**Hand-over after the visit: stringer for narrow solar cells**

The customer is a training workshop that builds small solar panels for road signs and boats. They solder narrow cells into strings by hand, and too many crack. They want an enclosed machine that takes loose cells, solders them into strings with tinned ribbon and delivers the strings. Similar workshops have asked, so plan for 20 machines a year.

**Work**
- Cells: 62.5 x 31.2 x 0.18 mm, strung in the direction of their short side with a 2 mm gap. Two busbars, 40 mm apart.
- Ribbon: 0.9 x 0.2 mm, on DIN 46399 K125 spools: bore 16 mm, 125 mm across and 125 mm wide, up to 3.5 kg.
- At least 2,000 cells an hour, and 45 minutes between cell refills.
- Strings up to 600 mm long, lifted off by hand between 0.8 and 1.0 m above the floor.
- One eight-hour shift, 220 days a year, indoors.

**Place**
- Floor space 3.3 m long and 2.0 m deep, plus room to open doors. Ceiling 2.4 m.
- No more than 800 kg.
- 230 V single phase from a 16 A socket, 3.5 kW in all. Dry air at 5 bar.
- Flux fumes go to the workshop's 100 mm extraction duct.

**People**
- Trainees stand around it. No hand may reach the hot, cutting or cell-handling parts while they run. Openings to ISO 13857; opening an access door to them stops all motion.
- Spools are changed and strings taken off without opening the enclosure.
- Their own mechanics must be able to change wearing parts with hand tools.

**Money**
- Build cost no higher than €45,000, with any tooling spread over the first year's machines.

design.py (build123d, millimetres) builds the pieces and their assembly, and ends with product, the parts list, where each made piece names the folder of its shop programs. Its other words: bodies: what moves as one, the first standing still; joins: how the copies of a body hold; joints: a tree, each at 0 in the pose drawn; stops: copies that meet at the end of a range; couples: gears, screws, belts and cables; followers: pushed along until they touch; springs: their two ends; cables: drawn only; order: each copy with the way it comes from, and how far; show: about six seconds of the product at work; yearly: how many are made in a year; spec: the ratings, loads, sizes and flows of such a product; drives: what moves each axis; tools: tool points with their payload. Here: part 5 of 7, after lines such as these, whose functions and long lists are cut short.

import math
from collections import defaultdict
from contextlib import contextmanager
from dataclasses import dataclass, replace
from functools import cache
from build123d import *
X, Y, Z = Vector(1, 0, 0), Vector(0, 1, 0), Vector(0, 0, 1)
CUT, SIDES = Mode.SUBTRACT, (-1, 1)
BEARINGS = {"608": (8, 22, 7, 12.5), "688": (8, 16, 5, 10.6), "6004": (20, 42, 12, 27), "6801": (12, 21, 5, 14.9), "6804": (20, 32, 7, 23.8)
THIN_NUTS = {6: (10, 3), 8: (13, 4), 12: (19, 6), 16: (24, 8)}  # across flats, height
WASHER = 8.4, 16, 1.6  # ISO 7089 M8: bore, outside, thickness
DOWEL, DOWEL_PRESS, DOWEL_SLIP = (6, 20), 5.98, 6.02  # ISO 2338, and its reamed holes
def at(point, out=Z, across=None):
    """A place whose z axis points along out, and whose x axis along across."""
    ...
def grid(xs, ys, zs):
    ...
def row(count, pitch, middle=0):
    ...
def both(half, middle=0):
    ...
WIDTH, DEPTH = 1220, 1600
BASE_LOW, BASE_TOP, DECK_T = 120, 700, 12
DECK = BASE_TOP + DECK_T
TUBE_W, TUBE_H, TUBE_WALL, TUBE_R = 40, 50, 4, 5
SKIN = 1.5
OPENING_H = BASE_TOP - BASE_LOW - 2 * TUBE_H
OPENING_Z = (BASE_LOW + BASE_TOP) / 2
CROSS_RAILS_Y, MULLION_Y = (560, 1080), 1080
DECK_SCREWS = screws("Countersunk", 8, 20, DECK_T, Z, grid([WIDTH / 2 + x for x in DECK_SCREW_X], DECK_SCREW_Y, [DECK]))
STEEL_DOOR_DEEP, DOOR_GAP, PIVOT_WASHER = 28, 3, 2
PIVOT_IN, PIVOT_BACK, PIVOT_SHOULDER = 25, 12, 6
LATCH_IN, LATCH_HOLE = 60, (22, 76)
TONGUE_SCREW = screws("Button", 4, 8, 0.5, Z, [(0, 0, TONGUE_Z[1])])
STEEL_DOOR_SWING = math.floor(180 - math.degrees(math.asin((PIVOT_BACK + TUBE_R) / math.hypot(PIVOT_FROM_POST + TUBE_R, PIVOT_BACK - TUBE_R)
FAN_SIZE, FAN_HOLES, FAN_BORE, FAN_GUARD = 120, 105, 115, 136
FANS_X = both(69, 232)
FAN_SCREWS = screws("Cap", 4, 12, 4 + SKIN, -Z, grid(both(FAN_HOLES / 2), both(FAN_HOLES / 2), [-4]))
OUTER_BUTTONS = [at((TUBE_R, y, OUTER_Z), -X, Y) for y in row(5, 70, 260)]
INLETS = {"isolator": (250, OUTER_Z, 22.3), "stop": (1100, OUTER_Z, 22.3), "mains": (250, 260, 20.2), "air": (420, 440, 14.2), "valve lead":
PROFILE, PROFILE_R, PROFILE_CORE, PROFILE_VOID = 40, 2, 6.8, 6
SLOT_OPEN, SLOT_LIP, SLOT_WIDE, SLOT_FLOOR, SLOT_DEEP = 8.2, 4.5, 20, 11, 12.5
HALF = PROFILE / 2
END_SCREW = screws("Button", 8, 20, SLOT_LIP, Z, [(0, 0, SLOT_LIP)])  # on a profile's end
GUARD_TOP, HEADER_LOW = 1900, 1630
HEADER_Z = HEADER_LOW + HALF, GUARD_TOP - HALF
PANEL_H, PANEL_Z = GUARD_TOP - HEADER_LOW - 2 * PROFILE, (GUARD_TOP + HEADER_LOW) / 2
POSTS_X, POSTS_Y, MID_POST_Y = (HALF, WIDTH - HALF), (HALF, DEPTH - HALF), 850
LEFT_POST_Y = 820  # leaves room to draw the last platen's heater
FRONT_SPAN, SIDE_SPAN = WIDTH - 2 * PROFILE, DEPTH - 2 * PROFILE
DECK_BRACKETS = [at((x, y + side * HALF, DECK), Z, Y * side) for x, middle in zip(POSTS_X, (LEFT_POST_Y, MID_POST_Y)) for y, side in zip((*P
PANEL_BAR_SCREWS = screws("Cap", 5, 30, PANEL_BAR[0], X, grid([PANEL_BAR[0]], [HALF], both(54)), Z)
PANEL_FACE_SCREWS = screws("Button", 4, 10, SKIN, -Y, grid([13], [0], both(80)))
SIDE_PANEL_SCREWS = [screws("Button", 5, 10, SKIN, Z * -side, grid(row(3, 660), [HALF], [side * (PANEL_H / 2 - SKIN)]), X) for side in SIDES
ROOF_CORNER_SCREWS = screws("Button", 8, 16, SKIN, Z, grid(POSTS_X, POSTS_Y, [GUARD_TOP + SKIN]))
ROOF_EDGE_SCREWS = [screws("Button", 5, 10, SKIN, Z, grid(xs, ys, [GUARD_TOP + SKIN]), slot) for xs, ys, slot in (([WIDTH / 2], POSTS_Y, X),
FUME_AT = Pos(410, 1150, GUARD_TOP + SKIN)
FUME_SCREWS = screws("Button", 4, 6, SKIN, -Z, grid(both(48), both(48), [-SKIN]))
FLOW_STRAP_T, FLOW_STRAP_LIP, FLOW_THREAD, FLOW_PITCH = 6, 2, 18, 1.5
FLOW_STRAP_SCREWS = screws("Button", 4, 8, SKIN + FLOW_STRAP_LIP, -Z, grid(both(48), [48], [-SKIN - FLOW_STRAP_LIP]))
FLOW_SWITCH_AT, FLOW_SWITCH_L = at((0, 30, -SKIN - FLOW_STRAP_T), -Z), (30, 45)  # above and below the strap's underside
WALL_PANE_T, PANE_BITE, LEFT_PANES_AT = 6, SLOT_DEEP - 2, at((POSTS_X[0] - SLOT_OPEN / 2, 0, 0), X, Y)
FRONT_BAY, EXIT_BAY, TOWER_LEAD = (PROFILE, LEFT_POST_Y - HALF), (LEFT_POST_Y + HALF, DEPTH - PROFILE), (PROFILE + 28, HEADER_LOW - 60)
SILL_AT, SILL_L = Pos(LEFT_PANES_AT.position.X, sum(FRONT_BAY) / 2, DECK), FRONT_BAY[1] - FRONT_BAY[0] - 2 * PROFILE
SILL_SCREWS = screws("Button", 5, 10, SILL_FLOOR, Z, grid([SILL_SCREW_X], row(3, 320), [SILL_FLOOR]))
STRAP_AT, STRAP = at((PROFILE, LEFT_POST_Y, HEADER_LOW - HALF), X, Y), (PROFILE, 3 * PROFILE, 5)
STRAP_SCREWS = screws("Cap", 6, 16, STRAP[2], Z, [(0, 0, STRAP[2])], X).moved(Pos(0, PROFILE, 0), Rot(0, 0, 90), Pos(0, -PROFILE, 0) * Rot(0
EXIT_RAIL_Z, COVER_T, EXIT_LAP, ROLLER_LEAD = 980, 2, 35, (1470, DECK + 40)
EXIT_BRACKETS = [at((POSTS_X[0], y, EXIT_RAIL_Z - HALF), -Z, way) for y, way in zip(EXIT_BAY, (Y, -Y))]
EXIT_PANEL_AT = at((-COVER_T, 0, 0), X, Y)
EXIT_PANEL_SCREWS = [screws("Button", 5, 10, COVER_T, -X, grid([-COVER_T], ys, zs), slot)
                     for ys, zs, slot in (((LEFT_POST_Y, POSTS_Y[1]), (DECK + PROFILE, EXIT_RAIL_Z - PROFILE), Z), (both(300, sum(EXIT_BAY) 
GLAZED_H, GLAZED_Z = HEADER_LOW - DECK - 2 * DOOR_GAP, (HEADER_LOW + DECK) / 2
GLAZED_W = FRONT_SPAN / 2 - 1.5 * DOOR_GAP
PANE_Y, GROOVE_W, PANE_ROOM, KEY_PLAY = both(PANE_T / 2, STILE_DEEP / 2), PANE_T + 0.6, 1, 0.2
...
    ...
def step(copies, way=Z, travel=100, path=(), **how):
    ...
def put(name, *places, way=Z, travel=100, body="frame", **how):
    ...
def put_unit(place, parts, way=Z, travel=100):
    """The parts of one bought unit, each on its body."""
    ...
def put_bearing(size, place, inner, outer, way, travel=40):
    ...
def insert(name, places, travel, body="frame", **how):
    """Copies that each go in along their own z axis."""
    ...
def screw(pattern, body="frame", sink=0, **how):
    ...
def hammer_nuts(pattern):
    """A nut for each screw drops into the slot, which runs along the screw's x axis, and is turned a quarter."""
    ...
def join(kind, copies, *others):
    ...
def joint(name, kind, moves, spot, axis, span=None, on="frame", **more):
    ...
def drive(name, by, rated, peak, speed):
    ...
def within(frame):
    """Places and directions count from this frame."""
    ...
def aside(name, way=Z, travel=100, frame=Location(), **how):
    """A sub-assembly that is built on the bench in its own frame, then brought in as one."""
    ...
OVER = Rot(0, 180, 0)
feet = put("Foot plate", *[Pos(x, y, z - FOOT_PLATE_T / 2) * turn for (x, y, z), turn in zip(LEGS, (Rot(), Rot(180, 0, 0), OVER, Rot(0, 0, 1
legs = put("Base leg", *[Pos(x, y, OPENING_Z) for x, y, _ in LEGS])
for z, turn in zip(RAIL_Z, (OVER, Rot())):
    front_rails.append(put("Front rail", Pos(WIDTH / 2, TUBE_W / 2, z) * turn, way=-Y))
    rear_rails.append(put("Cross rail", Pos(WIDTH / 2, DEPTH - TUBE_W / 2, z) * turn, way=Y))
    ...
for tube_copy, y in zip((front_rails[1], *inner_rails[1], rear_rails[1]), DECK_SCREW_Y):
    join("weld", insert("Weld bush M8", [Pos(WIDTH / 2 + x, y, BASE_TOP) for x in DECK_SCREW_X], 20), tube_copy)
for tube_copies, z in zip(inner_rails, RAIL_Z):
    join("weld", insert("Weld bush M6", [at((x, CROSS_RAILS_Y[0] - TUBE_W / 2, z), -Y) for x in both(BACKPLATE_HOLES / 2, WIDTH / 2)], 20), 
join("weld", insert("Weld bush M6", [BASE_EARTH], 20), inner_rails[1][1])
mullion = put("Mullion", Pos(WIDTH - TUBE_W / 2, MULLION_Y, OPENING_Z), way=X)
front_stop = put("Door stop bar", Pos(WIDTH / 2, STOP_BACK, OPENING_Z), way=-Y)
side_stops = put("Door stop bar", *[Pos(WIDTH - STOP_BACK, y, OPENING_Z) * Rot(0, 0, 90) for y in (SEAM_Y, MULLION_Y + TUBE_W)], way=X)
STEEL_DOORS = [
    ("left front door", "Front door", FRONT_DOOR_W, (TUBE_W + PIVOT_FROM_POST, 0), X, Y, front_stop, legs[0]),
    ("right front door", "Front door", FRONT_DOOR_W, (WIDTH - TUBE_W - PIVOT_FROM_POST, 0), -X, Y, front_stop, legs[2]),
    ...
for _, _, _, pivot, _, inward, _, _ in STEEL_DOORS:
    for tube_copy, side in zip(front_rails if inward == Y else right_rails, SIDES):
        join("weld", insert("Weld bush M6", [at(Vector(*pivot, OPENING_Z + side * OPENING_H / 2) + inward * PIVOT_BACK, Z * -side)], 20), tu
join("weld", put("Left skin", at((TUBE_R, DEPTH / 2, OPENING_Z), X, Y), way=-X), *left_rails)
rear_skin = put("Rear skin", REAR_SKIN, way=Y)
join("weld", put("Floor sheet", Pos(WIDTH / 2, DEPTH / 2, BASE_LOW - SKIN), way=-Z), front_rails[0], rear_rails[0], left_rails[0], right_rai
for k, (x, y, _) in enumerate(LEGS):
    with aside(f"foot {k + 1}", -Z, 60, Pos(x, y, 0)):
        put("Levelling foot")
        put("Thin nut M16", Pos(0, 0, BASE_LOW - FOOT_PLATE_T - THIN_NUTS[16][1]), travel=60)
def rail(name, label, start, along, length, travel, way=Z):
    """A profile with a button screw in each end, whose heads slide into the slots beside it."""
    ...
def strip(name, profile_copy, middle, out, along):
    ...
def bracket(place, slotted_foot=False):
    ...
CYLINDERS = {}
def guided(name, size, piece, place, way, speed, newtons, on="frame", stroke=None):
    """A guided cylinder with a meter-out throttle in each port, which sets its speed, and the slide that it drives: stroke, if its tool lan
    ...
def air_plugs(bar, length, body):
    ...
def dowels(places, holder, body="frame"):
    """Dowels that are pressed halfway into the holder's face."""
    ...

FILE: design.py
def screw_axis(name, axis, stands, speed, slips=None):
    """Rails, ball screw, supports and servo on the mounting face; the carriage stands that far from home, and its coupling may slip at a force."""
    kind, spindle, carriage = name.capitalize(), f"{name} screw", Pos(AXIS_HOME + stands, 0, 0)
    for place in axis.rail_places:
        _, runner = step([copy(f"{kind} rail", place), copy(f"{kind} rail carriage", carriage * Pos(0, place.position.Y, 0), name)])
        pattern = axis.rail_screws.moved(place)
        covered = tuple(spot for spot in pattern.places if abs(spot.position.X - carriage.position.X) < 36)
        screw(replace(pattern, places=tuple(spot for spot in pattern.places if spot not in covered)), sink=6)
        screw(replace(pattern, places=covered), sink=6, aside={runner: direction(X * 75)})
    put("Limit sensor", *axis.sensor_places)
    screw(LIMIT_SCREW.moved(*axis.sensor_places))
    with aside(f"{name} drive"):
        put("Motor bracket")
        _, sleeve = put_unit(SUPPORT_AT, {"Screw support": "frame", "Screw support sleeve": spindle}, X, 40)
        screw(SUPPORT_SCREWS.moved(SUPPORT_AT), sink=4)
        with aside(f"{name} nut", X, 70):
            shaft, nut = step([copy(f"{kind} ball screw", SUPPORT_AT, spindle), copy(f"{kind} ball nut", carriage * NUT_AT, name)])
            put(f"{kind} saddle", carriage, way=X, travel=axis.tail + 60, body=name)
            screw(axis.nut_screws.moved(carriage * NUT_AT), name)
            join("press", put(f"{kind} buffer ring", BUFFER_RING_AT, way=-X, travel=80, body=spindle), shaft)
        join("press", put_bearing("608", SUPPORT_AT * Pos(0, 0, axis.tail + 1), spindle, "frame", X)[0], shaft)
        with aside(f"{name} tail", X, 40, Pos(axis.tail, 0, 0)):
            put("Tail block")
            insert("End buffer", BUFFERS, 12)
        coupling = put("Slip coupling" if slips else "Screw coupling", MOTOR_AT * Pos(0, 0, 14), way=-X, travel=60, body=spindle)
        motor = put_unit(MOTOR_AT, {f"Servo {axis.watts}": "frame", f"Servo {axis.watts} rotor": spindle}, -X, 50)
        screw(SERVO_SCREWS.moved(MOTOR_AT))
        join("clamp", coupling, shaft, motor[1])
    screw(BRACKET_SCREWS)
    screw(TAIL_SCREWS.moved(Pos(axis.tail, 0, 0)), sink=18)
    screw(CARRIAGE_SCREWS.moved(*[carriage * Pos(0, y, 0) for y in RAILS_Y]), name, 15)
    joint(name, "slide", name, (AXIS_HOME + stands, 0, SCREW_Z), X, (-stands, axis.stroke - stands))
    joint(spindle, "hinge", spindle, (0, 0, SCREW_Z), X)
    COUPLES.append({"follows": spindle, "drive": name, "ratio": -360 / axis.lead, "between": [shaft, nut], "unit": True})
    drive(name, motor, slips or 360, slips or 1080, speed)


with aside("controls", frame=BACKPLATE, path=[-Y * 20, Z * 650]):
    put("Backplate")
    put("Edge liner", Pos(0, WINDOW_Y, 0), travel=10)
    put("Earth stud", EARTH_STUD_AT, travel=12)
    put("Thin nut M6", EARTH_STUD_AT * at((0, 0, -BACKPLATE_SIZE[2]), -Z), way=-Z, travel=12)
    hat = put("Mounting rail", Pos(0, DIN_Y, 0))
    screw(RUN_SCREWS.moved(Pos(0, DIN_Y, 0)))
    put("Wire duct", *[Pos(0, y, 0) for y in DUCTS_Y])
    screw(DUCT_SCREWS.moved(*[Pos(0, y, 0) for y in DUCTS_Y]))
    for name, (_, high, _, xs) in PANEL_UNITS.items():
        put(name, *[Pos(x, PANEL_Y, 0) for x in xs])
        screw(foot_screws(high).moved(*[Pos(x, PANEL_Y, 0) for x in xs]))
    put("Board spacer", *[Pos(place.position.X, place.position.Y, 0) for place in BOARD_SCREWS.moved(*BOARDS).places])
    put("Payoff board", *[board * Pos(0, 0, BOARD_SPACER) for board in BOARDS])
    screw(BOARD_SCREWS.moved(*BOARDS))
with within(BACKPLATE):
    screw(BACKPLATE_SCREWS, path=[Z * 200, Y * 650])
    for name, (*_, xs) in DIN_UNITS.items():
        join("snap", put(name, *[Pos(x, DIN_Y, 0) for x in xs]), hat)
for name, (outer, inner) in {"isolator": ("Isolator knob", "Isolator switch"), "mains": ("Mains gland", "Mains gland nut")}.items():
    put(outer, INLET_PLACES[name], way=Y, travel=30)
    put(inner, INLET_PLACES[name], path=[-Y * 130, Z * 600])
put("Air inlet", AIR_SET_AT, path=[-Y * 130, Z * 600])
put("Air set", AIR_SET_AT, way=Y, travel=30)
put("Box grommet", INLET_PLACES["valve lead"], way=Y, travel=10)
put("Mains plug", PLUG_AT, way=Y)
insert("Earth stud", [BASE_EARTH], 12)
OUTER_CONTACTS = []
OUTER_HEADS = [["Stop button"], ["Stop button"], *[["Button collar", f"{colour} button"] for colour in ("Yellow", "Green", "Red")], ["Mode key switch"]]
for place, parts in zip((INLET_PLACES["stop"], *OUTER_BUTTONS), OUTER_HEADS):
    head, out = place * Pos(0, 0, BOX_T - SKIN), Vector(direction(Z, place))
    put("Stop collar" if "Stop button" in parts else "Legend ring", place, way=out, travel=30)
    put_unit(head, dict.fromkeys(parts, "frame"), out, 30)
    put("Contact block", head, path=[-out * 100, Z * 600])
    OUTER_CONTACTS.append(head)
deck = put("Deck", Pos(WIDTH / 2, DEPTH / 2, BASE_TOP))
screw(DECK_SCREWS)
insert("Earth stud", [DECK_EARTH], 12)
for pattern in (LEG_STUD.moved(*LEG_FEET), COLUMN_STUDS.moved(GANTRY)):
    screw(pattern)  # set with threadlocker
join("snap", put("Deck bush", *[Pos(x, y, DECK) for x, y in DECK_BUSHES.values()], travel=20), deck)

with aside("lower outriggers"):
    lower = put("Lower outrigger", *[at((LOWER_OUTRIGGER_X[0], y, DECK + HALF), X, Y) for y in OUTRIGGERS_Y])
    rail("Cross beam", "foot beam", (FOOT_BEAM_X, OUTRIGGERS_Y[0] + HALF, DECK + HALF), Y, CROSS_SPAN, 60, X)
    for outrigger, y in zip(lower, OUTRIGGERS_Y):
        join("press", put("End cap", at((LOWER_OUTRIGGER_X[1], y, DECK + HALF), X, Y), way=X, travel=20), outrigger)
    with within(Pos(RACK_X, LINE_Y, OUTRIGGER_TOP)):
        foot_bar = put("Rack foot bar")
        insert("Loop sensor", [Pos(0, y, RACK_BAR_T) for y in RIBBONS_Y], 35)
        insert("Thin nut M8x1", [at((0, y, 0), -Z) for y in RIBBONS_Y], 20)
        put("Rack post", *[Pos(0, y, RACK_BAR_T) for y in both(RACK_L / 2 - RACK_POST_T / 2)])
        screw(RACK_FOOT_SCREWS, sink=SLOT_DEEP)
        put("Rack rod", *[Pos(0, y, RACK_BAR_T - RACK_SEAT) for y in RACK_RODS_Y])
        DANCERS = [f"dancer {k + 1}" for k in range(RIBBONS)]
        dancers = []
        for name, y in zip(DANCERS, RIBBONS_Y):
            with aside(name, Z, RACK_CLEAR + 10, Pos(0, y, RACK_BAR_T)):
                dancers.append(put("Dancer", body=name))
                put_unit(PULLEY_AT, {"Dancer pulley hub": name, "Dancer pulley": f"{name} pulley"}, Z, DANCER_H)
                join("press", insert("Dancer pin", [PULLEY_AT * Pos(0, 0, -DOWEL[1] / 2)], DANCER_W, name), dancers[-1])
                joint(f"{name} pulley", "hinge", f"{name} pulley", (0, 0, PULLEY_Z), Y, on=name)
        top_bar = put("Rack top bar", Pos(0, 0, RACK_BAR_T + RACK_CLEAR))
        for name, y, dancer in zip(DANCERS, RIBBONS_Y, dancers):
            joint(name, "slide", name, (0, y, RACK_BAR_T + DANCER_H / 2), Z, (0, DANCER_RISE), holds_by="load")
            STOPS += [{"joint": name, "at": 0, "between": [dancer, foot_bar]}, {"joint": name, "at": DANCER_RISE, "between": [dancer, top_bar]}]
        screw(RACK_TOP_SCREWS.moved(Pos(0, 0, RACK_BAR_T + RACK_CLEAR)), sink=7)
        with within(Pos(0, 0, RACK_BAR_T + RACK_CLEAR)):
            eyelet_strip = put("Eyelet strip")
            screw(EYELET_SCREWS)
            join("glue", insert("Ribbon eyelet", EYELETS, 10), eyelet_strip)
screw(OUTRIGGER_DECK_SCREWS, sink=SLOT_DEEP)
put("Entry sill", ENTRY_SILL_AT)
screw(ENTRY_SILL_SCREWS.moved(ENTRY_SILL_AT))

with aside("draw axis", Z, 300, DRAW):
    put("Draw base")
    screw_axis("draw", DRAW_AXIS, DRAW_STANDS, 500, DRAW_SLIPS)
    put("Coupling cover", COUPLING_COVER_AT)
    screw(COUPLING_COVER_SCREWS.moved(COUPLING_COVER_AT))
screw(DRAW_BASE_SCREWS.moved(DRAW))

posts = put("Guard post", *[Pos(POSTS_X[0], y, DECK) for y in POSTS_Y])
left_post = put("Middle post", Pos(POSTS_X[0], LEFT_POST_Y, DECK))
for place in DECK_BRACKETS[:3]:
    bracket(place)
sill = put("Sill channel", SILL_AT)
screw(SILL_SCREWS.moved(SILL_AT))
dowels(BED_DOWELS, deck)
put("Blower", BLOWER_AT)
screw(BLOWER_SCREWS.moved(BLOWER_AT))
HEATERS = []
with aside("bed", Z, 400, BED):
    put("Bed rear side")
    put_bearing("6004", at((0, SIDE_IN, DRUM_Z), Y), "bed index", "frame", -Y)
    drum = put("Drive drum", DRUM_AT, way=-Y, body="bed index")
    join("press", "Bearing 6004 inner-1", drum)
    put("Platen ledge", way=-Y)
    screw(LEDGE_SCREWS)
    for k, (x, piece) in enumerate(zip(PLATENS_X, ("Cooling platen", "Cooling platen", "Platen"))):
        with aside(f"platen {k + 1}", -Y, 60, Pos(x, 0, 0)):
            put(piece)
            HEATERS.append(insert("Platen cartridge heater" if piece == "Platen" else "Cartridge heater", PLATEN_HEATERS, HEATER_L + 5))
            screw(HEATER_SCREW.moved(*PLATEN_HEATERS))
            for name, place in (("Thermocouple", PLATEN_PROBE), ("Platen thermostat", PLATEN_THERMOSTAT), ("Earth stud", PLATEN_EARTH)):
                insert(name, [place], 12)
            if piece == "Platen":
                insert("Vacuum nipple", [PLATEN_PORT], 12)
    with aside("idler", -Y, 60, IDLER):
        idler = put("Idler drum", at((0, 0, 0), Y), body="idler")
        for side in SIDES:
            join("press", put_bearing("6004", at((0, side * DRUM_L / 2, 0), Y * -side), "frame", "idler", Y * side)[1], idler)
        put("Idler axle", at((0, 0, 0), Y, X), way=-Y, travel=2 * SIDE_OUT)
        insert("Axle spacer", [at((0, side * DRUM_L / 2, 0), Y * side) for side in SIDES], 30)
    put("Insulating strip", *[Pos(x + place.position.X, INSULATOR[1] / 2 - SIDE_IN, PLATEN_Z) for x in PLATENS_X for place in PLATEN_SCREWS.places], way=-Y)
    with aside("die", -Y, 60):
        die = put("Die plate")
        put("Fixed blade", FIXED_BLADE_AT)
        screw(FIXED_BLADE_SCREWS.moved(FIXED_BLADE_AT), sink=BLADE_SINK)
        put("Guide comb", *COMBS)
        screw(COMB_SCREWS.moved(*COMBS))
        pillars = [put_unit(place, {"Guide pillar": "frame", "Guide bush": "cutter"}) for place in PILLARS]
        join("press", [pillar for pillar, _ in pillars], die)
    with aside("front side", -Y, 80):
        put("Bed front side")
        ring, seat = put_bearing("6004", at((0, -SIDE_IN, DRUM_Z), -Y), "bed index", "frame", Y)
        join("press", seat, "Bed front side-1")
        join("press", ring, drum)
    for pattern in (PLATEN_SCREWS.moved(*[Pos(x, 0, 0) for x in PLATENS_X]), DIE_SCREWS):
        screw(pattern)
    belt = copy("Belt", Pos())
    BENCHES[-1][0].append({"put": [belt], "in_place": "threaded"})
    put("Belt pin", BELT_JOINT, way=Y, travel=BELT_W + 10)
    screw(TENSION_SCREWS)
    insert("Earth stud", SIDE_EARTHS.values(), 12)
    put("Bed sole", *SOLES, way=-Z)
    screw(SOLE_SCREWS.moved(*SOLES), sink=9)
    put("Drum key", DRUM_AT * key_seat(DRUM_KEY_Z), travel=10, body="bed index")
    coupling = put("Drum coupling", REDUCER_AT * Pos(0, 0, 17), way=-Y, body="bed index")
    put("Reducer post", *[REDUCER_AT * Pos(place.position) * Pos(0, 0, REDUCER_PLATE_T) for place in REDUCER_POST_SCREWS.places], way=-Y)
    with aside("bed drive", -Y, 60, REDUCER_AT):
        put("Reducer plate")
        _, sun, output = put_unit(Pos(), {"Reducer case": "frame", "Reducer input": "bed motor", "Reducer output": "bed index"}, -Z, 60)
        screw(REDUCER_SCREWS)
    screw(REDUCER_POST_SCREWS.moved(REDUCER_AT))
    bed_servo = put_unit(REDUCER_AT * Pos(0, 0, -REDUCER_L), {"Servo 400": "frame", "Servo 400 rotor": "bed motor"}, -Y, 50)
    screw(SERVO_SCREWS.moved(REDUCER_AT * Pos(0, 0, -REDUCER_L)))
    join("clamp", coupling, drum, output)
    join("clamp", sun, bed_servo[1])
    joint("bed index", "hinge", "bed index", (0, 0, DRUM_Z), -Y)
    joint("bed motor", "hinge", "bed motor", (0, -SIDE_OUT - 200, DRUM_Z), -Y)
    joint("idler", "hinge", "idler", IDLER.position, -Y)
    COUPLES.append({"follows": "bed motor", "drive": "bed index", "ratio": 10, "between": [sun, output], "unit": True})
    COUPLES.append({"follows": "idler", "drive": "bed index", "between": [idler, drum], "belt": belt})
    drive("bed index", bed_servo, 12, 30, 480)
    with aside("tool bridge"):
        put("Tool bridge")
        for (name, x), (bar, tool, place) in zip(TOOLS_X.items(), (("Cutter bar", "Moving blade", BLADE_AT), ("Tool bar", "Forming punch", TOOL_AT), ("Tool bar", "Clamp jaw", TOOL_AT))):
            with within(Pos(x, 0, 0)):
                guided(name, TOOL_CYLINDER, "Tool cylinder", TOOL_CYLINDER_AT, -Z, 100, 245, stroke=TOOL_STROKES[name])
                screw(BRIDGE_CYLINDER_SCREWS.moved(TOOL_CYLINDER_AT))
                with aside(f"{name} bar", -Z):
                    put(bar, body=name)
                    tool_copy = put(tool, place, way=-X, body=name)
                    screw(TOOL_SCREWS.moved(place), name)
                    if name == "clamp":
                        join("glue", put("Clamp pad", CLAMP_PAD_AT, way=-Z, travel=10, body=name), tool_copy)
                screw(TOOL_BAR_SCREWS.moved(TOOL_CYLINDER_AT), name, 8)
    screw(TOOL_BRIDGE_SCREWS)
    join("glue", [bush for _, bush in pillars], "Cutter bar-1")  # retaining compound
    STOPS += [{"joint": name, "at": TOOL_STROKES[name], "between": [tool, die]} for name, tool in (("former", "Forming punch-1"), ("clamp", "Clamp pad-1"))]
    with aside("solder head", Z, 250, Pos(HEAD_X, 0, 0)):
        head_plate = put("Head plate", body="solder head")
        join("press", put("Hot bar dowel", at((HOT_BAR_HUNG_X, 0, HEAD_PLATE_TOP), -Z), way=-Z, travel=20, body="solder head"), head_plate)
        put("Head insulator", body="solder head")
        guided("solder head", HEAD_CYLINDER, "Head cylinder", HEAD_CYLINDER_AT, Z, 30, 245)
        screw(HEAD_PLATE_SCREWS.moved(HEAD_CYLINDER_AT), "solder head", 7)
        insert("Hold-down pin", HOLD_DOWNS, 16, "solder head")
        with aside("hot bar", -Z):
            hot_bar = put("Hot bar", body="solder head")
            HEATERS.append(insert("Long cartridge heater", HOT_BAR_HEATERS, HOT_BAR_HEATER_L + 5, "solder head"))
            screw(HOT_BAR_HEATER_SCREW.moved(*HOT_BAR_HEATERS), "solder head")
            for name, place in (("Thermocouple", HOT_BAR_PROBE), ("Thermostat", HOT_BAR_THERMOSTAT), ("Earth stud", HOT_BAR_EARTH)):
                insert(name, [place], 12, "solder head")
            TIPS = [f"solder tip {k + 1}" for k in range(RIBBONS)]
            tips = step([copy("Solder tip", Pos(0, y, TIP_Z), name) for name, y in zip(TIPS, RIBBONS_Y)])
            springs = put("Tip spring", *[Pos(0, y, SPRING_Z) for y in RIBBONS_Y], body="solder head")
        put("Hot bar spacer", *HOT_BAR_HANGERS, way=-X, body="solder head")
        for name, z in (("Washer M8", DISCS_Z[0] - WASHER[2]), ("Disc spring stack", DISCS_Z[0]), ("Washer M8", DISCS_Z[1]), ("Shoulder screw", 0)):
            put(name, *[place * Pos(0, 0, z) for place in HOT_BAR_HANGERS], travel=65, body="solder head")
        for name, y, tip, spring in zip(TIPS, RIBBONS_Y, tips, springs):
            joint(name, "slide", name, (0, y, HOT_BAR_Z), Z, (0, TIP_TRAVEL), "solder head")
            STOPS += [{"joint": name, "at": end, "between": [tip, stop]} for end, stop in ((0, hot_bar), (TIP_TRAVEL, head_plate))]
            FOLLOWERS.append({"joint": name, "between": [tip, belt], "toward": -1})
            SPRINGS.append({"copy": spring, "from": [name, point(0, y, SPRING_Z)], "to": ["solder head", point(0, y, SPRING_Z + SPRING_FITTED)]})
        put("Junction box", JUNCTION_AT, body="solder head")
        screw(JUNCTION_SCREWS.moved(JUNCTION_AT), "solder head")
        put("Head bridge")
        screw(BRIDGE_CYLINDER_SCREWS.moved(HEAD_CYLINDER_AT))
        put("Cable cleat", FLEX_CLEAT_AT)
        screw(FLEX_CLEAT_SCREWS.moved(FLEX_CLEAT_AT))
    screw(HEAD_BRIDGE_SCREWS)
put("Washer M8", *[place * Pos(0, 0, -WASHER[2]) for place in BED_DECK_SCREWS.moved(*SOLES).moved(BED).places], travel=20)
screw(BED_DECK_SCREWS.moved(*SOLES).moved(BED))

with within(GRIPPER):
    put("Gripper riser", body="draw")
    screw(RISER_SCREWS, "draw", RISER_H)
    anvil = put("Gripper anvil", body="draw")
    screw(ANVIL_SCREWS, "draw", 7)
    with aside("jaws"):
        put("Jaw bar", body="draw")
        jaws = [put_unit(Pos(0, y, 0), {"Jaw cylinder": "draw", "Jaw pin": f"jaw {k + 1}"}, Z, 40) for k, y in enumerate(RIBBONS_Y)]
        insert("Air elbow", [Pos(0, y, JAW_TOP) for y in RIBBONS_Y], 10, "draw")
    put("Gripper post", *[Pos(0, y, JAW_GAP + JAW_BAR_T) for y in GRIPPER_POSTS_Y], body="draw")
    screw(GRIPPER_POST_SCREWS, "draw", path=[-Z * 62, -X * 60, Z * 400])
    with aside("hose bar", Z, 100, HOSE_BAR_AT):
        air_plugs(put("Hose bar", body="draw"), GRIPPER_L, "draw")
        insert("Air elbow", [at((0, 0, AIR_BAR_H), Z, -X), *[at((0, y, 0), -Z, X) for y in RIBBONS_Y]], 10, "draw")
    screw(HOSE_BAR_SCREWS.moved(HOSE_BAR_AT), "draw", 7)
    JAWS = [f"jaw {k + 1}" for k in range(RIBBONS)]
    for name, y, parts in zip(JAWS, RIBBONS_Y, jaws):
        joint(name, "slide", name, (0, y, JAW_GAP), -Z, (0, JAW_STROKE), "draw")
        drive(name, parts, 30, 30, 100)
        STOPS.append({"joint": name, "at": JAW_STROKE, "between": [parts[1], anvil]})


def straightener(number, spot, travel):
    name, middle = f"straightener {number}", spot + X * CHEEK_X
    put("Straightener roller", at(middle, Y), way=-Y, travel=travel, body=name)
    joint(name, "hinge", name, middle, Y)


with aside("flux bench", Z, 250, FLUX):
    put("Bench plate")
    for k, cheek in enumerate(CHEEKS):
        put("Straightener cheek", cheek, way=Y if k == 0 else -Y, travel=30)
        screw(CHEEK_SCREWS.moved(cheek))
        for n, spot in enumerate(LOWER_ROLLERS if k == 0 else ()):
            straightener(2 * n + 1, spot, 30)
    for n, (spot, turn) in enumerate(zip(ECCENTRIC_SEATS, ECCENTRIC_TURNS)):
        throw = X.rotate(Axis.Y, -turn)
        bushes = [Pos(CHEEK_X, 0, 0) * at(spot + Y * side * (CHEEK_IN + CHEEK_T), Y * side, throw) for side in SIDES]
        insert("Eccentric bush", bushes[1:], 30)
        straightener(2 * n + 2, spot + throw * ECCENTRIC, 500)
        insert("Eccentric bush", bushes[:1], 30)
    screw(ECCENTRIC_SCREWS.moved(*CHEEKS), sink=3)
    pot = put("Flux pot", POT_AT)
    screw(POT_SCREWS.moved(POT_AT))
    join("rests", put("Flux felt", POT_AT), pot)
    front_frame = put("Bench frame", BENCH_FRAMES[0], way=-Z)
    screw(BENCH_SCREWS.moved(BENCH_FRAMES[0]), sink=5)
    with aside("bench rod", Y, 20, BENCH_ROD_AT):
        bench_rod = put("Bench rod", body="bench rod")
        rings = [put_bearing("688", at((0, 0, side * BENCH_ROD_HALF), Z * side), "bench rod", "frame", Z * side) for side in SIDES]
        joint("bench rod", "hinge", "bench rod", (0, 0, 0), Z)
    rear_frame = put("Bench frame", BENCH_FRAMES[1], way=Y, travel=30)
    screw(BENCH_SCREWS.moved(BENCH_FRAMES[1]), sink=5)
    for (inner, outer), bench_frame in zip(rings, (front_frame, rear_frame)):
        join("press", inner, bench_rod)
        join("glue", outer, bench_frame)  # retaining compound
screw(BENCH_DECK_SCREWS.moved(*BENCH_FRAMES).moved(FLUX))


put("Feeder leg", *LEG_FEET[: len(FEEDER_LEGS)])
put("Nest leg", *LEG_FEET[len(FEEDER_LEGS) :])
with aside("feeder", Z, 200, FEEDER):
    feeder_table = put("Feeder table")
    dowels(MAGAZINE_DOWELS, feeder_table)
    put("Sensor post", *map(Pos, SENSOR_POSTS))
    screw(SENSOR_POST_SCREWS)
    put("Limit sensor", LIFT_HOME_AT)
    screw(LIMIT_SCREW.moved(LIFT_HOME_AT))
    with within(LIFT_AT):
        stepper = put_unit(Pos(), {"Lift stepper": "frame", "Lift screw": "lift screw"}, -Z, 150)
        screw(STEPPER_SCREWS, sink=4)
        put("Lift rod", *[Pos(0, y, 0) for y in LIFT_RODS_Y])
        screw(LIFT_FOOT_SCREWS)
        with aside("lift carrier", Z, 150):
            carrier = put("Lift carrier", body="stack lift")
            put("Lift comb", way=-Z, body="stack lift")
            screw(LIFT_COMB_SCREWS, "stack lift", 4)
            join("glue", put("Ball bush", *[Pos(0, y, LIFT_COMB_Z[1]) for y in LIFT_RODS_Y], body="stack lift"), carrier)  # retaining compound
            nut = put("Lift nut", body="stack lift")
            screw(LIFT_NUT_SCREWS, "stack lift")
        put("Lift tie")
        screw(LIFT_TIE_SCREWS)
        joint("stack lift", "slide", "stack lift", (0, 0, CARRIER_TOP), Z, (0, LIFT_STROKE))
        joint("lift screw", "hinge", "lift screw", (0, 0, 0), Z)
        COUPLES.append({"follows": "lift screw", "drive": "stack lift", "ratio": -180, "between": [stepper[1], nut], "unit": True})
        drive("stack lift", stepper, 200, 200, 10)
    put("Vacuum ejectors", EJECTOR_AT)
    screw(EJECTOR_SCREWS.moved(EJECTOR_AT))
with within(FEEDER):
    screw(LEG_TOP_SCREW.moved(*[Pos(x, y, 0) for x, y in FEEDER_LEGS]), sink=7)
    put("Valve island", VALVES_AT)
    screw(VALVE_SCREWS.moved(VALVES_AT))
    put("Sensor bar")
    screw(SENSOR_BAR_SCREWS, sink=7)
    insert("Level sensor", LEVEL_SENSORS, 12)
    put("Air knife", KNIFE_AT)
    screw(KNIFE_SCREWS.moved(KNIFE_AT))
    insert("Air elbow", [KNIFE_AT * KNIFE_PORT], 10)
    with aside("magazine", Z, 120):
        magazine = put("Magazine")
        join("press", put("Magazine pin", *STACK_PINS, travel=20), magazine)
    join("rests", magazine, feeder_table)

with aside("nest", Z, 100, NEST):
    nest = put("Nest plate")
    join("press", put("Datum pin", *DATUM_PINS, travel=15), nest)
    join("glue", put("Nest pad", *[Pos(0, y, 0) for y in LANES_Y], travel=15), nest)
    with aside("pusher comb"):
        comb = put("Pusher comb", body="y pusher")
        join("glue", insert("Pusher sponge", [at((0, y - CELL_L / 2 - PUSHER_BACK, SLIDE_PLAY + SPONGE[1] / 2), Y, X) for y in LANES_Y], 10, "y pusher"), comb)
    for name, place in (("x pusher", X_PUSHER_AT), ("y pusher", Y_PUSHER_AT)):
        guided(name, PUSHER_CYLINDER, "Pusher cylinder", place, Z, 100, 55)
        screw(PUSHER_FOOT_SCREWS.moved(place))
        if name == "x pusher":
            with aside("pusher bar"):
                bar = put("Pusher bar", body=name)
                join("glue", insert("Pusher sponge", [at((-CELL_W / 2 - PUSHER_BACK, y, SLIDE_PLAY + SPONGE[1] / 2), X, Y) for y in LANES_Y], 10, name), bar)
        else:
            put("Pusher link", body=name)
            screw(LINK_SCREWS, name, 5)
        screw(PUSHER_SCREWS.moved(place), name, 6)
screw(LEG_TOP_SCREW.moved(*[NEST * Pos(x, y, 0) for x, y in NEST_LEGS]), sink=7)

with within(GANTRY):
    put("Column flange", *[Pos(x, y, -GANTRY_H) for x, y, _ in COLUMNS])
    put("Gantry column", *[Pos(x, y, FLANGE_FLOOR - GANTRY_H) for x, y, _ in COLUMNS])
put("Column flange", *[GANTRY * at(column, -Z) for column in COLUMNS])
with aside("gantry", Z, 450):
    put("Gantry plate", GANTRY)
    with within(GANTRY * TRANSFER_AT):
        screw_axis("transfer", TRANSFER_AXIS, TRANSFER_STANDS, 800)
        dowels([Pos(AXIS_HOME + TRANSFER_STANDS + x, y, z) for x, y, z in SADDLE_DOWELS], "Transfer saddle-1", "transfer")
    with aside("pick arm", -Z, 100, ARM):
        dowels(DROP_DOWELS, put("Pick drop plate", body="transfer"), "transfer")
        guided("pick lift", PICK_CYLINDER, "Pick cylinder", PICK_AT, X, 250, 100, "transfer")
        screw(PICK_SIDE_SCREWS.moved(PICK_AT), "transfer")
        with aside("guide bar", X, 60, GUIDE_AT):
            guide_bar = put("Guide bar", body="transfer")
            join("glue", put("Ball bush", *[Pos(0, y, 0) for y in GUIDE_RODS_Y], body="transfer"), guide_bar)  # retaining compound
        screw(GUIDE_BAR_SCREWS.moved(GUIDE_AT), "transfer")
        with aside("pick beam", -Z, 100, BEAM_AT):
            beam = put("Pick beam", body="pick lift")
            join("press", put("Bore plug", at((0, -BEAM_PLUG[1] / 2, AIR_BAR_H / 2), Y), way=Y, travel=BEAM_L / 2 + 20, body="pick lift"), beam)
            air_plugs(beam, BEAM_L, "pick lift")
            insert("Suction cup", [at((0, y, 0), -Z) for y in CUPS_Y], 8, "pick lift")
            insert("Air elbow", BEAM_FEEDS, 8, "pick lift")
            put("Lift rod", *[Pos(AIR_SCREW_X, y, AIR_BAR_H) for y in GUIDE_RODS_Y], body="pick lift")
            screw(GUIDE_ROD_SCREWS, "pick lift")
        screw(BEAM_SCREWS.moved(PICK_AT), "pick lift")
        put("Pick arm", body="transfer")
        screw(DROP_SCREWS, "transfer")
    screw(ARM_SCREWS.moved(ARM), "transfer")
    for place, body in ((ARM * ARM_SADDLE, "transfer"), (GANTRY * GANTRY_SADDLE, "frame")):
        put("Cable saddle", place, way=-Z, body=body)
        screw(SADDLE_SCREWS.moved(place), body)
screw(COLUMN_TOP_SCREWS.moved(GANTRY), sink=9)

put("Post flange", BOX_FOOT)
screw(BOX_FOOT_SCREWS.moved(BOX_FOOT))
with aside("operator box", Z, 100, BOX):
    shell = put("Box shell")
    join("press", put("Clinch nut", *[place * at((0, 0, -2 * BOX_T), -Z) for place in BOX_COVER_SCREWS.places], path=[-Y * 10, X * 2 * BOX_W]), shell)
    for side in SIDES:
        join("weld", put("Box side", Pos(side * (BOX_W + BOX_T) / 2, 0, 0), way=X * side), shell)  # TIG, dressed flush
    doubler = put("Box doubler", BOX_POST_AT, way=-Z)
    join("weld", doubler, shell)
    join("weld", put("Box post", BOX.inverse() * BOX_FOOT, way=-Z), doubler)
    for place, colour in zip(BUTTONS, ("Green", "Red", "Yellow")):
        put_unit(place, {"Button collar": "frame", f"{colour} button": "frame"}, -Y, 30)
    put("Stop button", BUTTONS[-1], way=-Y, travel=30)
    put("Contact block", *BUTTONS, path=[Y * 40, Z * 20, Y * 120])
    put("Box grommet", BOX_GROMMET_AT, travel=10)
    put("Box cover", way=Y)
    screw(BOX_COVER_SCREWS)
with within(BOX):
    screen, gasket, glass = put_unit(SCREEN_AT, {"Screen case": "frame", "Screen gasket": "frame", "Screen glass": "frame"}, Vector(direction(Z, SCREEN_AT)), 50)
    join("snap", screen, shell)
    join("glue", gasket, screen)
    join("glue", glass, gasket)
screw(BOX_PEG.moved(BOX_FOOT))
screw(BOX_CLAMP_SCREW.moved(BOX_FOOT))


for name, piece, width, pivot, along, inward, stop, post in STEEL_DOORS:
    place, latch = at((*pivot, OPENING_Z), inward, along), Pos(width - PIVOT_IN - LATCH_IN, 0, 0)
    pin = Vector(*pivot, 0) + inward * PIVOT_BACK
    put("Pivot washer", Pos(pin + Z * (BASE_LOW + TUBE_H)), travel=20)
    with aside(name, -inward, 80, place):
        door = put(piece, body=name)
        case, spindle = put_unit(latch, {"Latch case": name, "Latch spindle": f"{name} latch"}, -Z, 60)
        join("snap", case, door)
        for x in FANS_X if piece == "Fan door" else ():
            put("Cabinet fan", Pos(x, 0, 0), body=name)
            put("Fan guard", Pos(x, 0, 0), way=-Z, body=name)
            screw(FAN_SCREWS.moved(Pos(x, 0, 0)), name, 5)
    opened = {one: direction(-along * width - inward * 150) for one in (*BODIES[name], spindle)}  # the door stands open while its pivots and its tongue are fitted
    for side in SIDES:
        put("Pivot screw", at(pin + Z * (OPENING_Z + side * (OPENING_H / 2 - PIVOT_SHOULDER)), Z * -side), path=[Z * -18 * side, inward * -100], aside=opened)
    with within(place):
        put("Latch tongue", latch, body=f"{name} latch", path=[Z * 10, -X * 40, -Z * 100], aside=opened)
        screw(TONGUE_SCREW.moved(latch), f"{name} latch", path=[Z * 15, Y * 40, -Z * 100], aside=opened)
        joint(name, "hinge", name, Z * PIVOT_BACK, Y, (0, STEEL_DOOR_SWING), after={f"{name} latch": 90}, holds_by="hand")
        joint(f"{name} latch", "hinge", f"{name} latch", latch.position, Z, (0, 90), name, holds_by=[case, spindle])
    STOPS += [{"joint": name, "at": 0, "between": [door, stop]}, {"joint": name, "at": STEEL_DOOR_SWING, "between": [door, post]}]

dowels(PANE_STILES, deck)
posts += put("Guard post", *[Pos(POSTS_X[1], y, DECK) for y in POSTS_Y])
middle_post = put("Middle post", Pos(POSTS_X[1], MID_POST_Y, DECK))
for place in DECK_BRACKETS[3:]:
    bracket(place)
put("Sill channel", RIGHT_SILL_AT)
screw(SILL_SCREWS.moved(RIGHT_SILL_AT))


def roller(name, place, holder, pattern, way, shaft_piece, piece, length, start, holder_at=None):
    """A holder, which may have a place of its own, with its shaft and a roller between two collars."""
    with within(holder_at or place):
        hammer_nuts(pattern)
        put(holder, way=way, travel=40)
        screw(pattern, sink=10)
    with within(place):
        with aside(shaft_piece.lower(), Z, 40):
            shaft = put(shaft_piece)
            join("clamp", put("Shaft collar", at((0, 0, start), -Z), travel=750), shaft)
            with aside(name, Z, 750, Pos(0, 0, start)):
                shell = put(piece, body=name)
                for z, side in ((0, -1), (length - BEARINGS["6804"][2], 1)):
                    join("press", put_bearing("6804", Pos(0, 0, z), "frame", name, Z * side)[1], shell)
            join("clamp", put("Shaft collar", Pos(0, 0, start + length + ROLLER_END_PLAY), travel=750), shaft)
            joint(name, "hinge", name, (0, 0, start), Z)
        screw(ROLLER_SET_SCREW, sink=12)


roller("entry roller", ENTRY_ROLLER, "Entry roller block", ENTRY_BLOCK_SCREWS, Z, "Roller shaft", "Guide roller", ROLLER_L, ROLLER_START)


def outfeed():
    """The string tray with its two rollers, its belt and its legs."""
    shelf, leg_screws, shells = put("String tray"), TRAY_SCREWS.moved(*TRAY_LEGS), []
    join("press", insert("Clinch nut", [place * at((0, 0, -TRAY_LEG_T - TRAY_T), -Z) for place in leg_screws.places], 10), shelf)
    for name, piece, x, way in (("outfeed tail", "Tail roller", -OUTFEED_APART, -X), ("outfeed", "Motor roller", 0, X)):
        parts = put_unit(at((x, 0, 0), Y), {f"{piece} axle": "frame", f"{piece} shell": name}, way, 60)
        insert("Thin nut M12", [at((x, side * TRAY_HALF, 0), Y * side) for side in SIDES], 12)
        joint(name, "hinge", name, (x, 0, 0), -Y)
        shells.append(parts[1])
    COUPLES.append({"follows": "outfeed tail", "drive": "outfeed", "between": shells, "belt": put("Outfeed belt", way=-Y, travel=500)})
    drive("outfeed", parts, 0.5, 0.5, 600)  # set to 0.5 A, so that a caught finger stalls it
    for place in TRAY_LEGS:
        put("Tray leg", place, way=Vector(direction(Y, place)), travel=30)
    screw(leg_screws)


exit_rail = put("Exit rail", at((POSTS_X[0], EXIT_BAY[0], EXIT_RAIL_Z), Y, X), way=-X)
for place in EXIT_BRACKETS:
    bracket(place, True)
for pattern in EXIT_PANEL_SCREWS:
    hammer_nuts(pattern)
put("Exit panel", EXIT_PANEL_AT, way=-X, travel=250)
for pattern in EXIT_PANEL_SCREWS:
    screw(pattern)
put("Box grommet", at((-COVER_T, *ROLLER_LEAD), -X), way=-X, travel=10)
put("Tail pan", BED, way=-Z)
screw(PAN_SCREWS.moved(BED))
table_strips = []
with aside("outfeed table", -X, 300):
    table_legs = put("Table leg", *map(Pos, TABLE_LEGS))
    for k, (x, y, _) in enumerate(TABLE_LEGS):
        with aside(f"table foot {k + 1}", -Z, 30, Pos(x, y, 0)):
            put("Table foot")
            put("Thin nut M8", Pos(0, 0, TABLE_FOOT_H - THIN_NUTS[8][1]), travel=30)
    for z in TABLE_RAILS_Z:
        for y, out in zip(OUTRIGGERS_Y, (-Y, Y)):
            piece = rail("Table rail", f"table rail at y {y} z {z}", (TABLE_X[0] + HALF, y, z), X, TABLE_SPAN, HOOD_TOP - z + 40)
            if z < HOOD_LOW:
                table_strips.append((piece, Vector(sum(TABLE_X) / 2, y, z) + out * HALF, out, X))
        for x in TABLE_X:
            rail("Cross beam", f"table beam at x {x} z {z}", (x, OUTRIGGERS_Y[0] + HALF, z), Y, CROSS_SPAN, HOOD_TOP - z + 40)
        if z == TABLE_RAILS_Z[1]:
            hammer_nuts(TRAY_FOOT_SCREW.moved(*TRAY_LEGS).moved(TRAY_AT))
            with aside("outfeed", Z, 520, TRAY_AT):
                outfeed()
            screw(TRAY_FOOT_SCREW.moved(*TRAY_LEGS).moved(TRAY_AT))
    for leg, (x, y, _) in zip(table_legs, TABLE_LEGS):
        out = -Y if y < LINE_Y else Y
        strip("Leg strip", leg, Vector(x, y, (TABLE_FOOT_H + HOOD_LOW) / 2) + out * HALF, out, Z)
    put("Table hood", HOOD_AT, travel=220)
    screw(HOOD_SCREWS)
    hammer_nuts(TIE_LEG_SCREW.moved(*TIES))
    put("Table tie", *TIES, way=X)
    screw(TIE_LEG_SCREW.moved(*TIES))
screw(TIE_DECK_SCREW.moved(*TIES))
put("Tail lid", BED, travel=90)
screw(LID_SCREWS.moved(BED))
for table_strip in table_strips:
    strip("Table strip", *table_strip)

catches = put("Door catch", *CATCHES)  # the line runs only with all four doors shut, and is started and stopped from outside
screw(CATCH_SCREWS.moved(*CATCHES))
join("glue", put("Left pane", LEFT_PANES_AT, travel=GUARD_TOP - DECK + 20), posts[0], left_post, sill)  # bedded in neutral silicone
join("glue", put("Exit pane", LEFT_PANES_AT, travel=GUARD_TOP - EXIT_RAIL_Z), left_post, posts[1], exit_rail)
for level, z in zip(("lower", "upper"), HEADER_Z):
    for x, out in zip(POSTS_X, (-X, X)):
        piece = rail("Header side rail", f"{level} header rail at x {x:g}", (x, PROFILE, z), Y, SIDE_SPAN, 300)
        strip("Side strip", piece, Vector(x, DEPTH / 2, z) + out * HALF, out, Y)
bracket(at((POSTS_X[1], MID_POST_Y - HALF, HEADER_LOW), -Z, -Y), True)
hammer_nuts(STRAP_SCREWS.moved(STRAP_AT))
put("Joining plate", STRAP_AT, way=X)
screw(STRAP_SCREWS.moved(STRAP_AT))
for pattern in (*RIGHT_PANE_SCREWS, PANE_STILE_SCREWS):
    hammer_nuts(pattern)
put("Right pane", RIGHT_PANE_AT, travel=GUARD_TOP - DECK + 20)
for pattern in RIGHT_PANE_SCREWS:
    insert("Large washer M6", [place * Pos(0, 0, -PANE_WASHER[2]) for place in pattern.places], 20)
    screw(pattern)
put("Pane stile", *PANE_STILES, travel=GUARD_TOP - DECK + 20)
screw(PANE_STILE_SCREWS)
put("Pane grommet", PANE_GROMMET_AT, way=X, travel=15)
for level, z in zip(("lower", "upper"), HEADER_Z):
    for y, out in zip(POSTS_Y, (-Y, Y)):
        piece = rail("Header front rail", f"{level} header rail at y {y:g}", (PROFILE, y, z), X, FRONT_SPAN, 300)
        strip("Front strip", piece, Vector(WIDTH / 2, y, z) + out * HALF, out, X)
HEADER_PANELS = [("front", FRONT_SPAN, (WIDTH / 2, 0), 0), ("front", FRONT_SPAN, (WIDTH / 2, DEPTH), 180), ("side", SIDE_SPAN, (WIDTH, DEPTH / 2), 90), ("side", SIDE_SPAN, (0, DEPTH / 2), -90)]
for kind, span, middle, turn in HEADER_PANELS:
    with within(Pos(*middle, PANEL_Z) * Rot(0, 0, turn)):
        ends, flange_screws = panel_ends(span), SIDE_PANEL_SCREWS if kind == "side" else []
        for pattern in (PANEL_BAR_SCREWS.moved(*ends), *flange_screws):
            hammer_nuts(pattern)
        put("Panel bar", *ends, way=-Y)
        screw(PANEL_BAR_SCREWS.moved(*ends))
        put(f"Header {kind} panel", way=-Y)
        screw(PANEL_FACE_SCREWS.moved(*ends))
        for pattern, side in zip(flange_screws, SIDES):
            screw(pattern, path=[Z * -side * 14, Y * 100, Z * 400])
for pattern in ROOF_EDGE_SCREWS:
    hammer_nuts(pattern)
with aside("roof"):
    put("Roof", Pos(WIDTH / 2, DEPTH / 2, GUARD_TOP))
    put("Fume spigot", FUME_AT)
    put("Flow strap", FUME_AT, way=-Z, travel=30)
    screw(replace(FUME_SCREWS, places=FUME_SCREWS.places[::2]).moved(FUME_AT))
    screw(FLOW_STRAP_SCREWS.moved(FUME_AT), sink=FLOW_STRAP_T - FLOW_STRAP_LIP)
    insert("Flow switch", [FUME_AT * FLOW_SWITCH_AT], 40)
for pattern in (ROOF_CORNER_SCREWS, *ROOF_EDGE_SCREWS):
    screw(pattern)

for k, (name, place) in enumerate(GLAZED_DOORS.items()):
    near, far, hinges = DOOR_GAP / 2, DOOR_GAP / 2 + GLAZED_W, [Pos(0, 0, z) for z in HINGE_Z]
    hammer_nuts(HINGE_POST_SCREWS.moved(*hinges).moved(place))
    with aside(name, Vector(direction(-Y, place)), 100, place):
        stiles = put("Hinge stile", Pos(near, 0, 0), body=name), put("Meeting stile", Pos(far, 0, 0) * OVER, way=X, body=name)
        for side in SIDES:
            with aside(f"{name} rail {side + 2}", Z * side, 60):
                bar = put("Door rail", Pos((near + far) / 2, 0, side * GLAZED_H / 2) * Rot(0, 90 * side, 0), body=name)
                for x, end, stile in zip((near, far), SIDES, stiles):
                    turn = {(-1, -1): 0, (-1, 1): 90, (1, 1): 180, (1, -1): 270}[end, side]
                    join("glue", put("Corner key", Pos(x, 0, side * GLAZED_H / 2) * Rot(0, turn, 0), way=X * end, travel=60, body=name), bar, stile)
            if side < 0:
                join("glue", put("Door pane", Pos(0, PANE_Y[0], 0), travel=GLAZED_H, body=name), bar, *stiles)  # bedded in neutral silicone
        put("Door handle", Pos(HANDLE_X, PANE_Y[0], 0), way=-Y, body=name)
        screw(HANDLE_SCREWS.moved(Pos(HANDLE_X, PANE_Y[0], 0)), name)
        strike = put("Strike plate", place.inverse() * CATCHES[k], way=Y, body=name)
        join("glue", strike, f"Door rail-{2 * k + 1 + k % 2}")
        for hinge in hinges:
            leaves = put_unit(hinge, {"Hinge post leaf": "frame", "Hinge door leaf": name}, -Y)
            screw(HINGE_DOOR_SCREWS.moved(hinge), name)
    with within(place):
        screw(HINGE_POST_SCREWS.moved(*hinges))
        joint(name, "hinge", name, -Y * HINGE_T, -Z, (0, 180), holds_by=[catches[k], strike])
    STOPS += [{"joint": name, "at": 0, "between": [strike, catches[k]]}, {"joint": name, "at": 180, "between": leaves}]
hammer_nuts(TOWER_SCREWS.moved(TOWER_AT))
step([copy("Tower base", TOWER_AT)] + [copy(f"Tower {colour} lens", TOWER_AT * Pos(-TOWER_OUT, 0, TOWER_BODY[1] + k * TOWER_LENS)) for k, colour in enumerate(("green", "amber", "red"))], -X)
screw(TOWER_SCREWS.moved(TOWER_AT))
POST_MIDDLE = (DECK + GUARD_TOP) / 2
for post, (x, y, _) in zip(posts, grid(POSTS_X, (0, DEPTH), [0])):
    out = Y if y else -Y
    strip("Low strip", post, (x, y, DECK + STRIP_LOW / 2), out, Z)
    for z in (GLAZED_Z, GUARD_TOP - STRIPS["high"] / 2):
        strip("High strip", post, (x, y, z), out, Z)
strip("Inner strip", posts[3], (POSTS_X[1], DEPTH - PROFILE, GLAZED_Z), -Y, Z)
for post, y in zip(posts[2:], POSTS_Y):
    strip("Post strip", post, (WIDTH, y, POST_MIDDLE), X, Z)
strip("Inner strip", posts[1], (0, POSTS_Y[1], GUARD_TOP - STRIPS["inner"] / 2), -X, Z)
strip("Inner strip", posts[0], (0, POSTS_Y[0], GLAZED_Z), -X, Z)
strip("Inner strip", middle_post, (POSTS_X[1], MID_POST_Y - HALF, GLAZED_Z), -Y, Z)

hammer_nuts(OUTRIGGER_HEADER_SCREWS)
with aside("upper outriggers", X, 100):
    top_beam = put("Top beam", at((TOP_BEAM_X, OUTRIGGERS_Y[0] - HALF, TOP_BEAM_LOW + HALF), Y, -X))
    for y, side in zip(OUTRIGGERS_Y, SIDES):
        with aside(f"upper outrigger {side + 2}", Y * side, 60, at((UPPER_OUTRIGGER_X[0], y, TOP_BEAM_LOW + HALF), X, -Y)):
            put("Upper outrigger")
            screw(END_SCREW.moved(Pos(0, 0, UPPER_OUTRIGGER_X[1] - UPPER_OUTRIGGER_X[0])))
        join("press", put("Wide end cap", at((TOP_BEAM_X, y + side * HALF, TOP_BEAM_LOW + HALF), Y * side, X), way=Y * side, travel=20), top_beam)
screw(OUTRIGGER_HEADER_SCREWS, sink=SLOT_DEEP)
PAYOFFS = []
for k, (y, piece, spindles) in enumerate(zip(BARS_Y, ("Inclined bar", "Rear inclined bar"), (SPINDLES, REAR_SPINDLES))):
    place = Pos(BAR_FOOT_X, y, OUTRIGGER_TOP)
    with within(place):
        hammer_nuts(CLEAT_SCREWS)
        put("Bar cleat")
        screw(CLEAT_SCREWS)
        with aside(f"inclined bar {k + 1}", X, 300):
            put(piece)
            for spindle in spindles:
                name = f"payoff {len(PAYOFFS) + 1}"
                PAYOFFS.append(name)
                with within(spindle):
                    with aside(name, Z, 30):
                        shaft, rings = put("Spool spindle", body=name), []
                        for z in HUB_BEARINGS_Z:
                            rings.append(put_bearing("6801", Pos(0, 0, z), name, "frame", Z, SPINDLE_L))
                            put("Spindle spacer", Pos(0, 0, z + BEARINGS["6801"][2]), travel=SPINDLE_L, body=name)
                        join("press", [inner for inner, _ in rings], shaft)
                        join("glue", [outer for _, outer in rings], put("Spindle hub", way=-Z, travel=40))  # retaining compound
                    screw(HUB_SCREW.moved(Rot(0, 0, 2 * k * BAR_LEAN)))
                    motor = put_unit(Pos(), {"Payoff motor": "frame", "Payoff motor shaft": name}, -Z, 30)
                    screw(SPINDLE_SET_SCREW, name, 12)
                    screw(PAYOFF_SCREWS)
                    for cone in (Pos(0, 0, SPINDLE_SHOULDER), at((0, 0, SPINDLE_SHOULDER + 2 * CONE_L), -Z)):
                        put("Spool cone", cone, travel=SPINDLE_L, body=name)
                    joint(name, "hinge", name, (0, 0, 0), Z)
                    drive(name, motor, 1.5, 1.5, 180)  # limited to 0.4 A by its board
        screw(BAR_FOOT_SCREWS)
        screw(BAR_TOP_SCREWS, sink=SLOT_DEEP)
for name, shaft, place, start in zip(("front top roller", "top roller"), ("Front sheave shaft", "Sheave shaft"), TOP_ROLLERS, SHEAVE_STARTS):
    roller(name, place, "Roller hanger", HANGER_SCREWS, -Y, shaft, "Ribbon sheave", SHEAVE_L, start)
roller("slant roller", SLANT_ROLLER, "Slant block", SLANT_SCREWS, Z, "Slant sheave shaft", "Ribbon sheave", SHEAVE_L, SLANT_START, SLANT_BLOCK_AT)


# ---------------------------------------------------------------- Cables and hoses

CABLES, TAKEN = [], defaultdict(int)


def to(**coordinates):
    """The next corner of a cable: it keeps the coordinates that aren't named."""
    return coordinates


def cable(d, finish, *way):
    """Runs from corner to corner and rounds each. A body's name among the corners hands the cable over to that body."""
    body, corners, bodies = "frame", [], []
    for item in way:
        if isinstance(item, str):
            body = item
            continue
        corner = Vector(*[item.get(name, was) for name, was in zip("xyz", corners[-1])]) if isinstance(item, dict) else Vector(item)
        if not corners or (corner - corners[-1]).length > 0.1:
            corners.append(corner)
            bodies.append(body)
    legs = [b - a for a, b in zip(corners, corners[1:])]
    ways, rooms = [leg.normalized() for leg in legs], [leg.length * (0.95 if k in (0, len(legs) - 1) else 0.49) for k, leg in enumerate(legs)]
    through = [(bodies[0], corners[0], ways[0])]
    for k in range(1, len(legs)):
        cut = min(BEND * d * max(math.tan(math.radians(ways[k - 1].get_angle(ways[k])) / 2), 0.5), rooms[k - 1], rooms[k])
        through += [(bodies[k], corners[k] - ways[k - 1] * cut, ways[k - 1]), (bodies[k], corners[k] + ways[k] * cut, ways[k])]
    through.append((bodies[-1], corners[-1], ways[-1]))
    CABLES.append({"d": d, "finish": finish, "through": [[on, point(spot), direction(along)] for on, spot, along in through]})


def take(name):
    TAKEN[name] += 1
    return TAKEN[name] - 1


def lead(place, length):
    """A cable's end, which leaves the place along its z axis."""
    return place.position, (place * Pos(0, 0, length)).position


def from_elbow(place, length=15):
    return lead(place * at((ELBOW_REACH, 0, ELBOW_H), X), length)


def cylinder_leads(name):
    """The ends of a cylinder's two hoses and of its switches' lead."""
    size, place = CYLINDERS[name]
    return [(4, HOSE, from_elbow(place * port, 15 + 5 * k)) for k, port in enumerate(size.ports)] + [(3, GREY_LEAD, lead(place * at((7, size.thick / 2 + 2, size.length - 14), X), size.width / 2 + 12))]


def motor_leads(place, watts, length=28):
    """The ends of a servo's power and encoder cables."""
    return [(d, finish, lead(place * at((0, SERVO / 2 + 10, z), Y), length)) for d, finish, z in ((7, ORANGE, -36), (6, BLACK, 11 - SERVO_L[watts]))]


def seat(bush):
    """The next free place in a bush: the cables lie in a spiral."""
    k = take(bush)
    spot = Vector(*DECK_BUSHES[bush]) + Vector(2.7 * math.sqrt(k), 0).rotate(Axis.Z, 137.5 * k)
    return to(x=spot.X, y=spot.Y)


def down(bush):
    return seat(bush), to(z=TRUNK_Z + 6 * (TAKEN[bush] % 5 - 2))


def up(bush, height):
    return seat(bush), to(z=height)


def forward():
    """Through the backplate's window, from the rear."""
    return to(x=290 + 5 * take("window"), y=WINDOW_REAR), to(y=WINDOW_FRONT)


def terminal(name, number=0, side=1):
    """The next free terminal of a unit on the backplate, looking out along its wire. Side 1 is the upper row."""
    k = take((name, number, side))
    if name == "Payoff board":
        return BACKPLATE * BOARDS[number] * Pos((BOARD_INPUTS_X if side > 0 else BOARD_CHANNELS_X)[k], side * BOARD_TERMINALS_Y, BOARD_SPACER + BOARD[2])
    width, height, depth, xs = (DIN_UNITS | PANEL_UNITS)[name]
    if name in PANEL_UNITS:
        return BACKPLATE * Pos(xs[number] + width / 8 * (-1) ** k, PANEL_Y + side * (height / 4 - 6) + height / 16 * (k // 2 % 3 - 1), depth)
    across = max(width // 8 - 1, 1)
    return BACKPLATE * at((xs[number] + 8 * (k % across - (across - 1) / 2), DIN_Y + side * height / 2, 0.5 * depth + 7 * (k // across % 2)), Y * side)


def into(name, number=0, side=1, rear=True):
    """From the trunk's height to a terminal."""
    spot = terminal(name, number, side).position
    last = [to(x=spot.X, y=spot.Y), spot] if name in DIN_UNITS else [to(x=spot.X, y=DROP_Y_FRONT), to(z=spot.Z), spot]
    return ([to(x=min(max(spot.X, 230), WIDTH - 200), y=WINDOW_REAR)] if rear else []) + last


def link(d, finish, start, end):
    """Wiring between two units: down or up into the wire duct, and along it."""
    duct = BACKPLATE.position.Z + DUCTS_Y[0] + 5 * (take("duct") % 3 - 1)
    ends = []
    for name, *number in (start, end):
        spot = terminal(name, *number or [0], side=-1 if name in DIN_UNITS else 1).position
        slot = min(row(*DUCT_SLOTS, WIDTH / 2), key=lambda x: abs(x - spot.X))
        depth = BACKPLATE.position.Y - 32
        ends.append([spot, Vector(spot.X, spot.Y, spot.Z - 10), Vector(slot, depth, duct + 24), Vector(slot, depth, duct)] if name in DIN_UNITS else
                    [spot, Vector(spot.X, min(spot.Y, depth - 30) - 22, spot.Z), Vector(spot.X, min(spot.Y, depth - 30) - 22, duct), Vector(spot.X, depth, duct)])
    cable(d, finish, *ends[0], *reversed(ends[1]))


def valve(number, port):
    """From above to a port of the valve island."""
    spot = (FEEDER * VALVES_AT * Pos(row(VALVES, VALVE_PITCH)[number], (-4, 14)[port], 60)).position
    return to(x=spot.X, y=spot.Y), spot


def ejector(side):
    spot = (FEEDER * EJECTOR_AT * Pos(side * 8.5, 20, 65)).position
    return to(x=spot.X, y=spot.Y), spot


VALVE_RUN = FEEDER_Z + 100
BED_FRONT, BED_REAR = both(SIDE_OUT + 19, LINE_Y)

# Mains and air come in at the rear.
cable(11, BLACK, (PLUG_AT * Pos(0, 0, 30)).position, to(y=DEPTH + 90), to(z=INLETS["mains"][1]), to(y=DEPTH - 120), to(z=INLETS["isolator"][1] - 15), to(y=DEPTH - TUBE_R - 60))
cable(8, GREY_LEAD, *lead(INLET_PLACES["isolator"] * at((0, -15, -60), -Z), 100), to(y=DEPTH - 300, z=TRUNK_Z), *into("Breaker"))
cable(8, HOSE, *lead(AIR_SET_AT * Pos(0, 0, 20), 60), to(z=TRUNK_Z), *forward(), *up("feeder", FEEDER_Z + 9), to(x=90), to(y=(FEEDER * VALVES_AT).position.Y), to(x=133 - LANDING))
cable(4, GREY_LEAD, (AIR_SET_AT * Pos(0, -55, -35)).position, to(z=INLETS["valve lead"][1]), to(y=DEPTH - 50), to(x=INLETS["valve lead"][0] + 30, z=TRUNK_Z), *into("Safety relay"))
# Protective earth: from the cord's terminal on the isolator to the second terminal row, and on to backplate, base and deck
cable(4, EARTH, *lead(INLET_PLACES["isolator"] * at((16, -15, -60), -Z), 100), to(y=DEPTH - 300, z=TRUNK_Z), *into("Terminal row", 1))
cable(3, EARTH, *lead(BACKPLATE * EARTH_STUD_AT * Pos(0, 0, 12), 50), to(z=TRUNK_Z), *into("Terminal row", 1, rear=False))
cable(3, EARTH, *lead(BASE_EARTH * Pos(0, 0, 12), 30), to(z=TRUNK_Z), *into("Terminal row", 1))
cable(3, EARTH, *lead(DECK_EARTH * Pos(0, 0, 12), 20), *down("bed rear"), *into("Terminal row", 1))
link(3, BLACK, ["Mains filter"], ["Terminal row", 1])
link(3, EARTH, ["Mains filter"], ["Terminal row", 1])
for start, end in (("Breaker", "Mains filter"), ("Mains filter", "Fuse block"), ("Fuse block", "Contactor"), ("Fuse block", "Power supply")):
    link(3, BLACK, [start], [end])
link(3, BLACK, ["Contactor", 0], ["Contactor", 1])
link(3, BLACK, ["Fuse block"], ["Contactor", 2])
for number in range(3):
    link(3, BLACK, ["Contactor", 1], ["Servo drive", number])
    link(3, GREY_LEAD, ["Controller"], ["Servo drive", number])
    link(3, GREY_LEAD, ["Safety relay"], ["Servo drive", number])  # safe torque off
for number in range(4):
    link(3, BLACK, ["Contactor", 2], ["Heater relay", number])
    link(2, GREY_LEAD, ["Temperature module"], ["Heater relay", number])
for start, end in (("Power supply", "Terminal row"), ("Terminal row", "Controller"), ("Terminal row", "Safety relay"), ("Terminal row", "Temperature module"),
                   ("Safety relay", "Controller"), ("Safety relay", "Stepper driver"), ("Controller", "Stepper driver"), ("Controller", "Temperature module")):
    link(3, GREY_LEAD, [start], [end])
for number in range(2):
    link(3, BLACK, ["Safety relay"], ["Payoff board", number])
    link(3, GREY_LEAD, ["Controller"], ["Payoff board", number])
for number in range(3):
    link(3, GREY_LEAD, ["Safety relay"], ["Contactor", number])  # coil and mirror contact
for k, place in enumerate(PLACES["Cabinet fan"]):
    cable(4, BLACK, "fan door", *lead(place * at((0, FAN_SIZE / 2, 30), Y), 40), to(x=WIDTH - 50, y=MULLION_Y - 130), to(x=WIDTH - 60, y=MULLION_Y - 60 - 6 * k, z=OPENING_Z - 40),
          "frame", to(x=WIDTH - 130), to(z=TRUNK_Z), *into("Terminal row"))
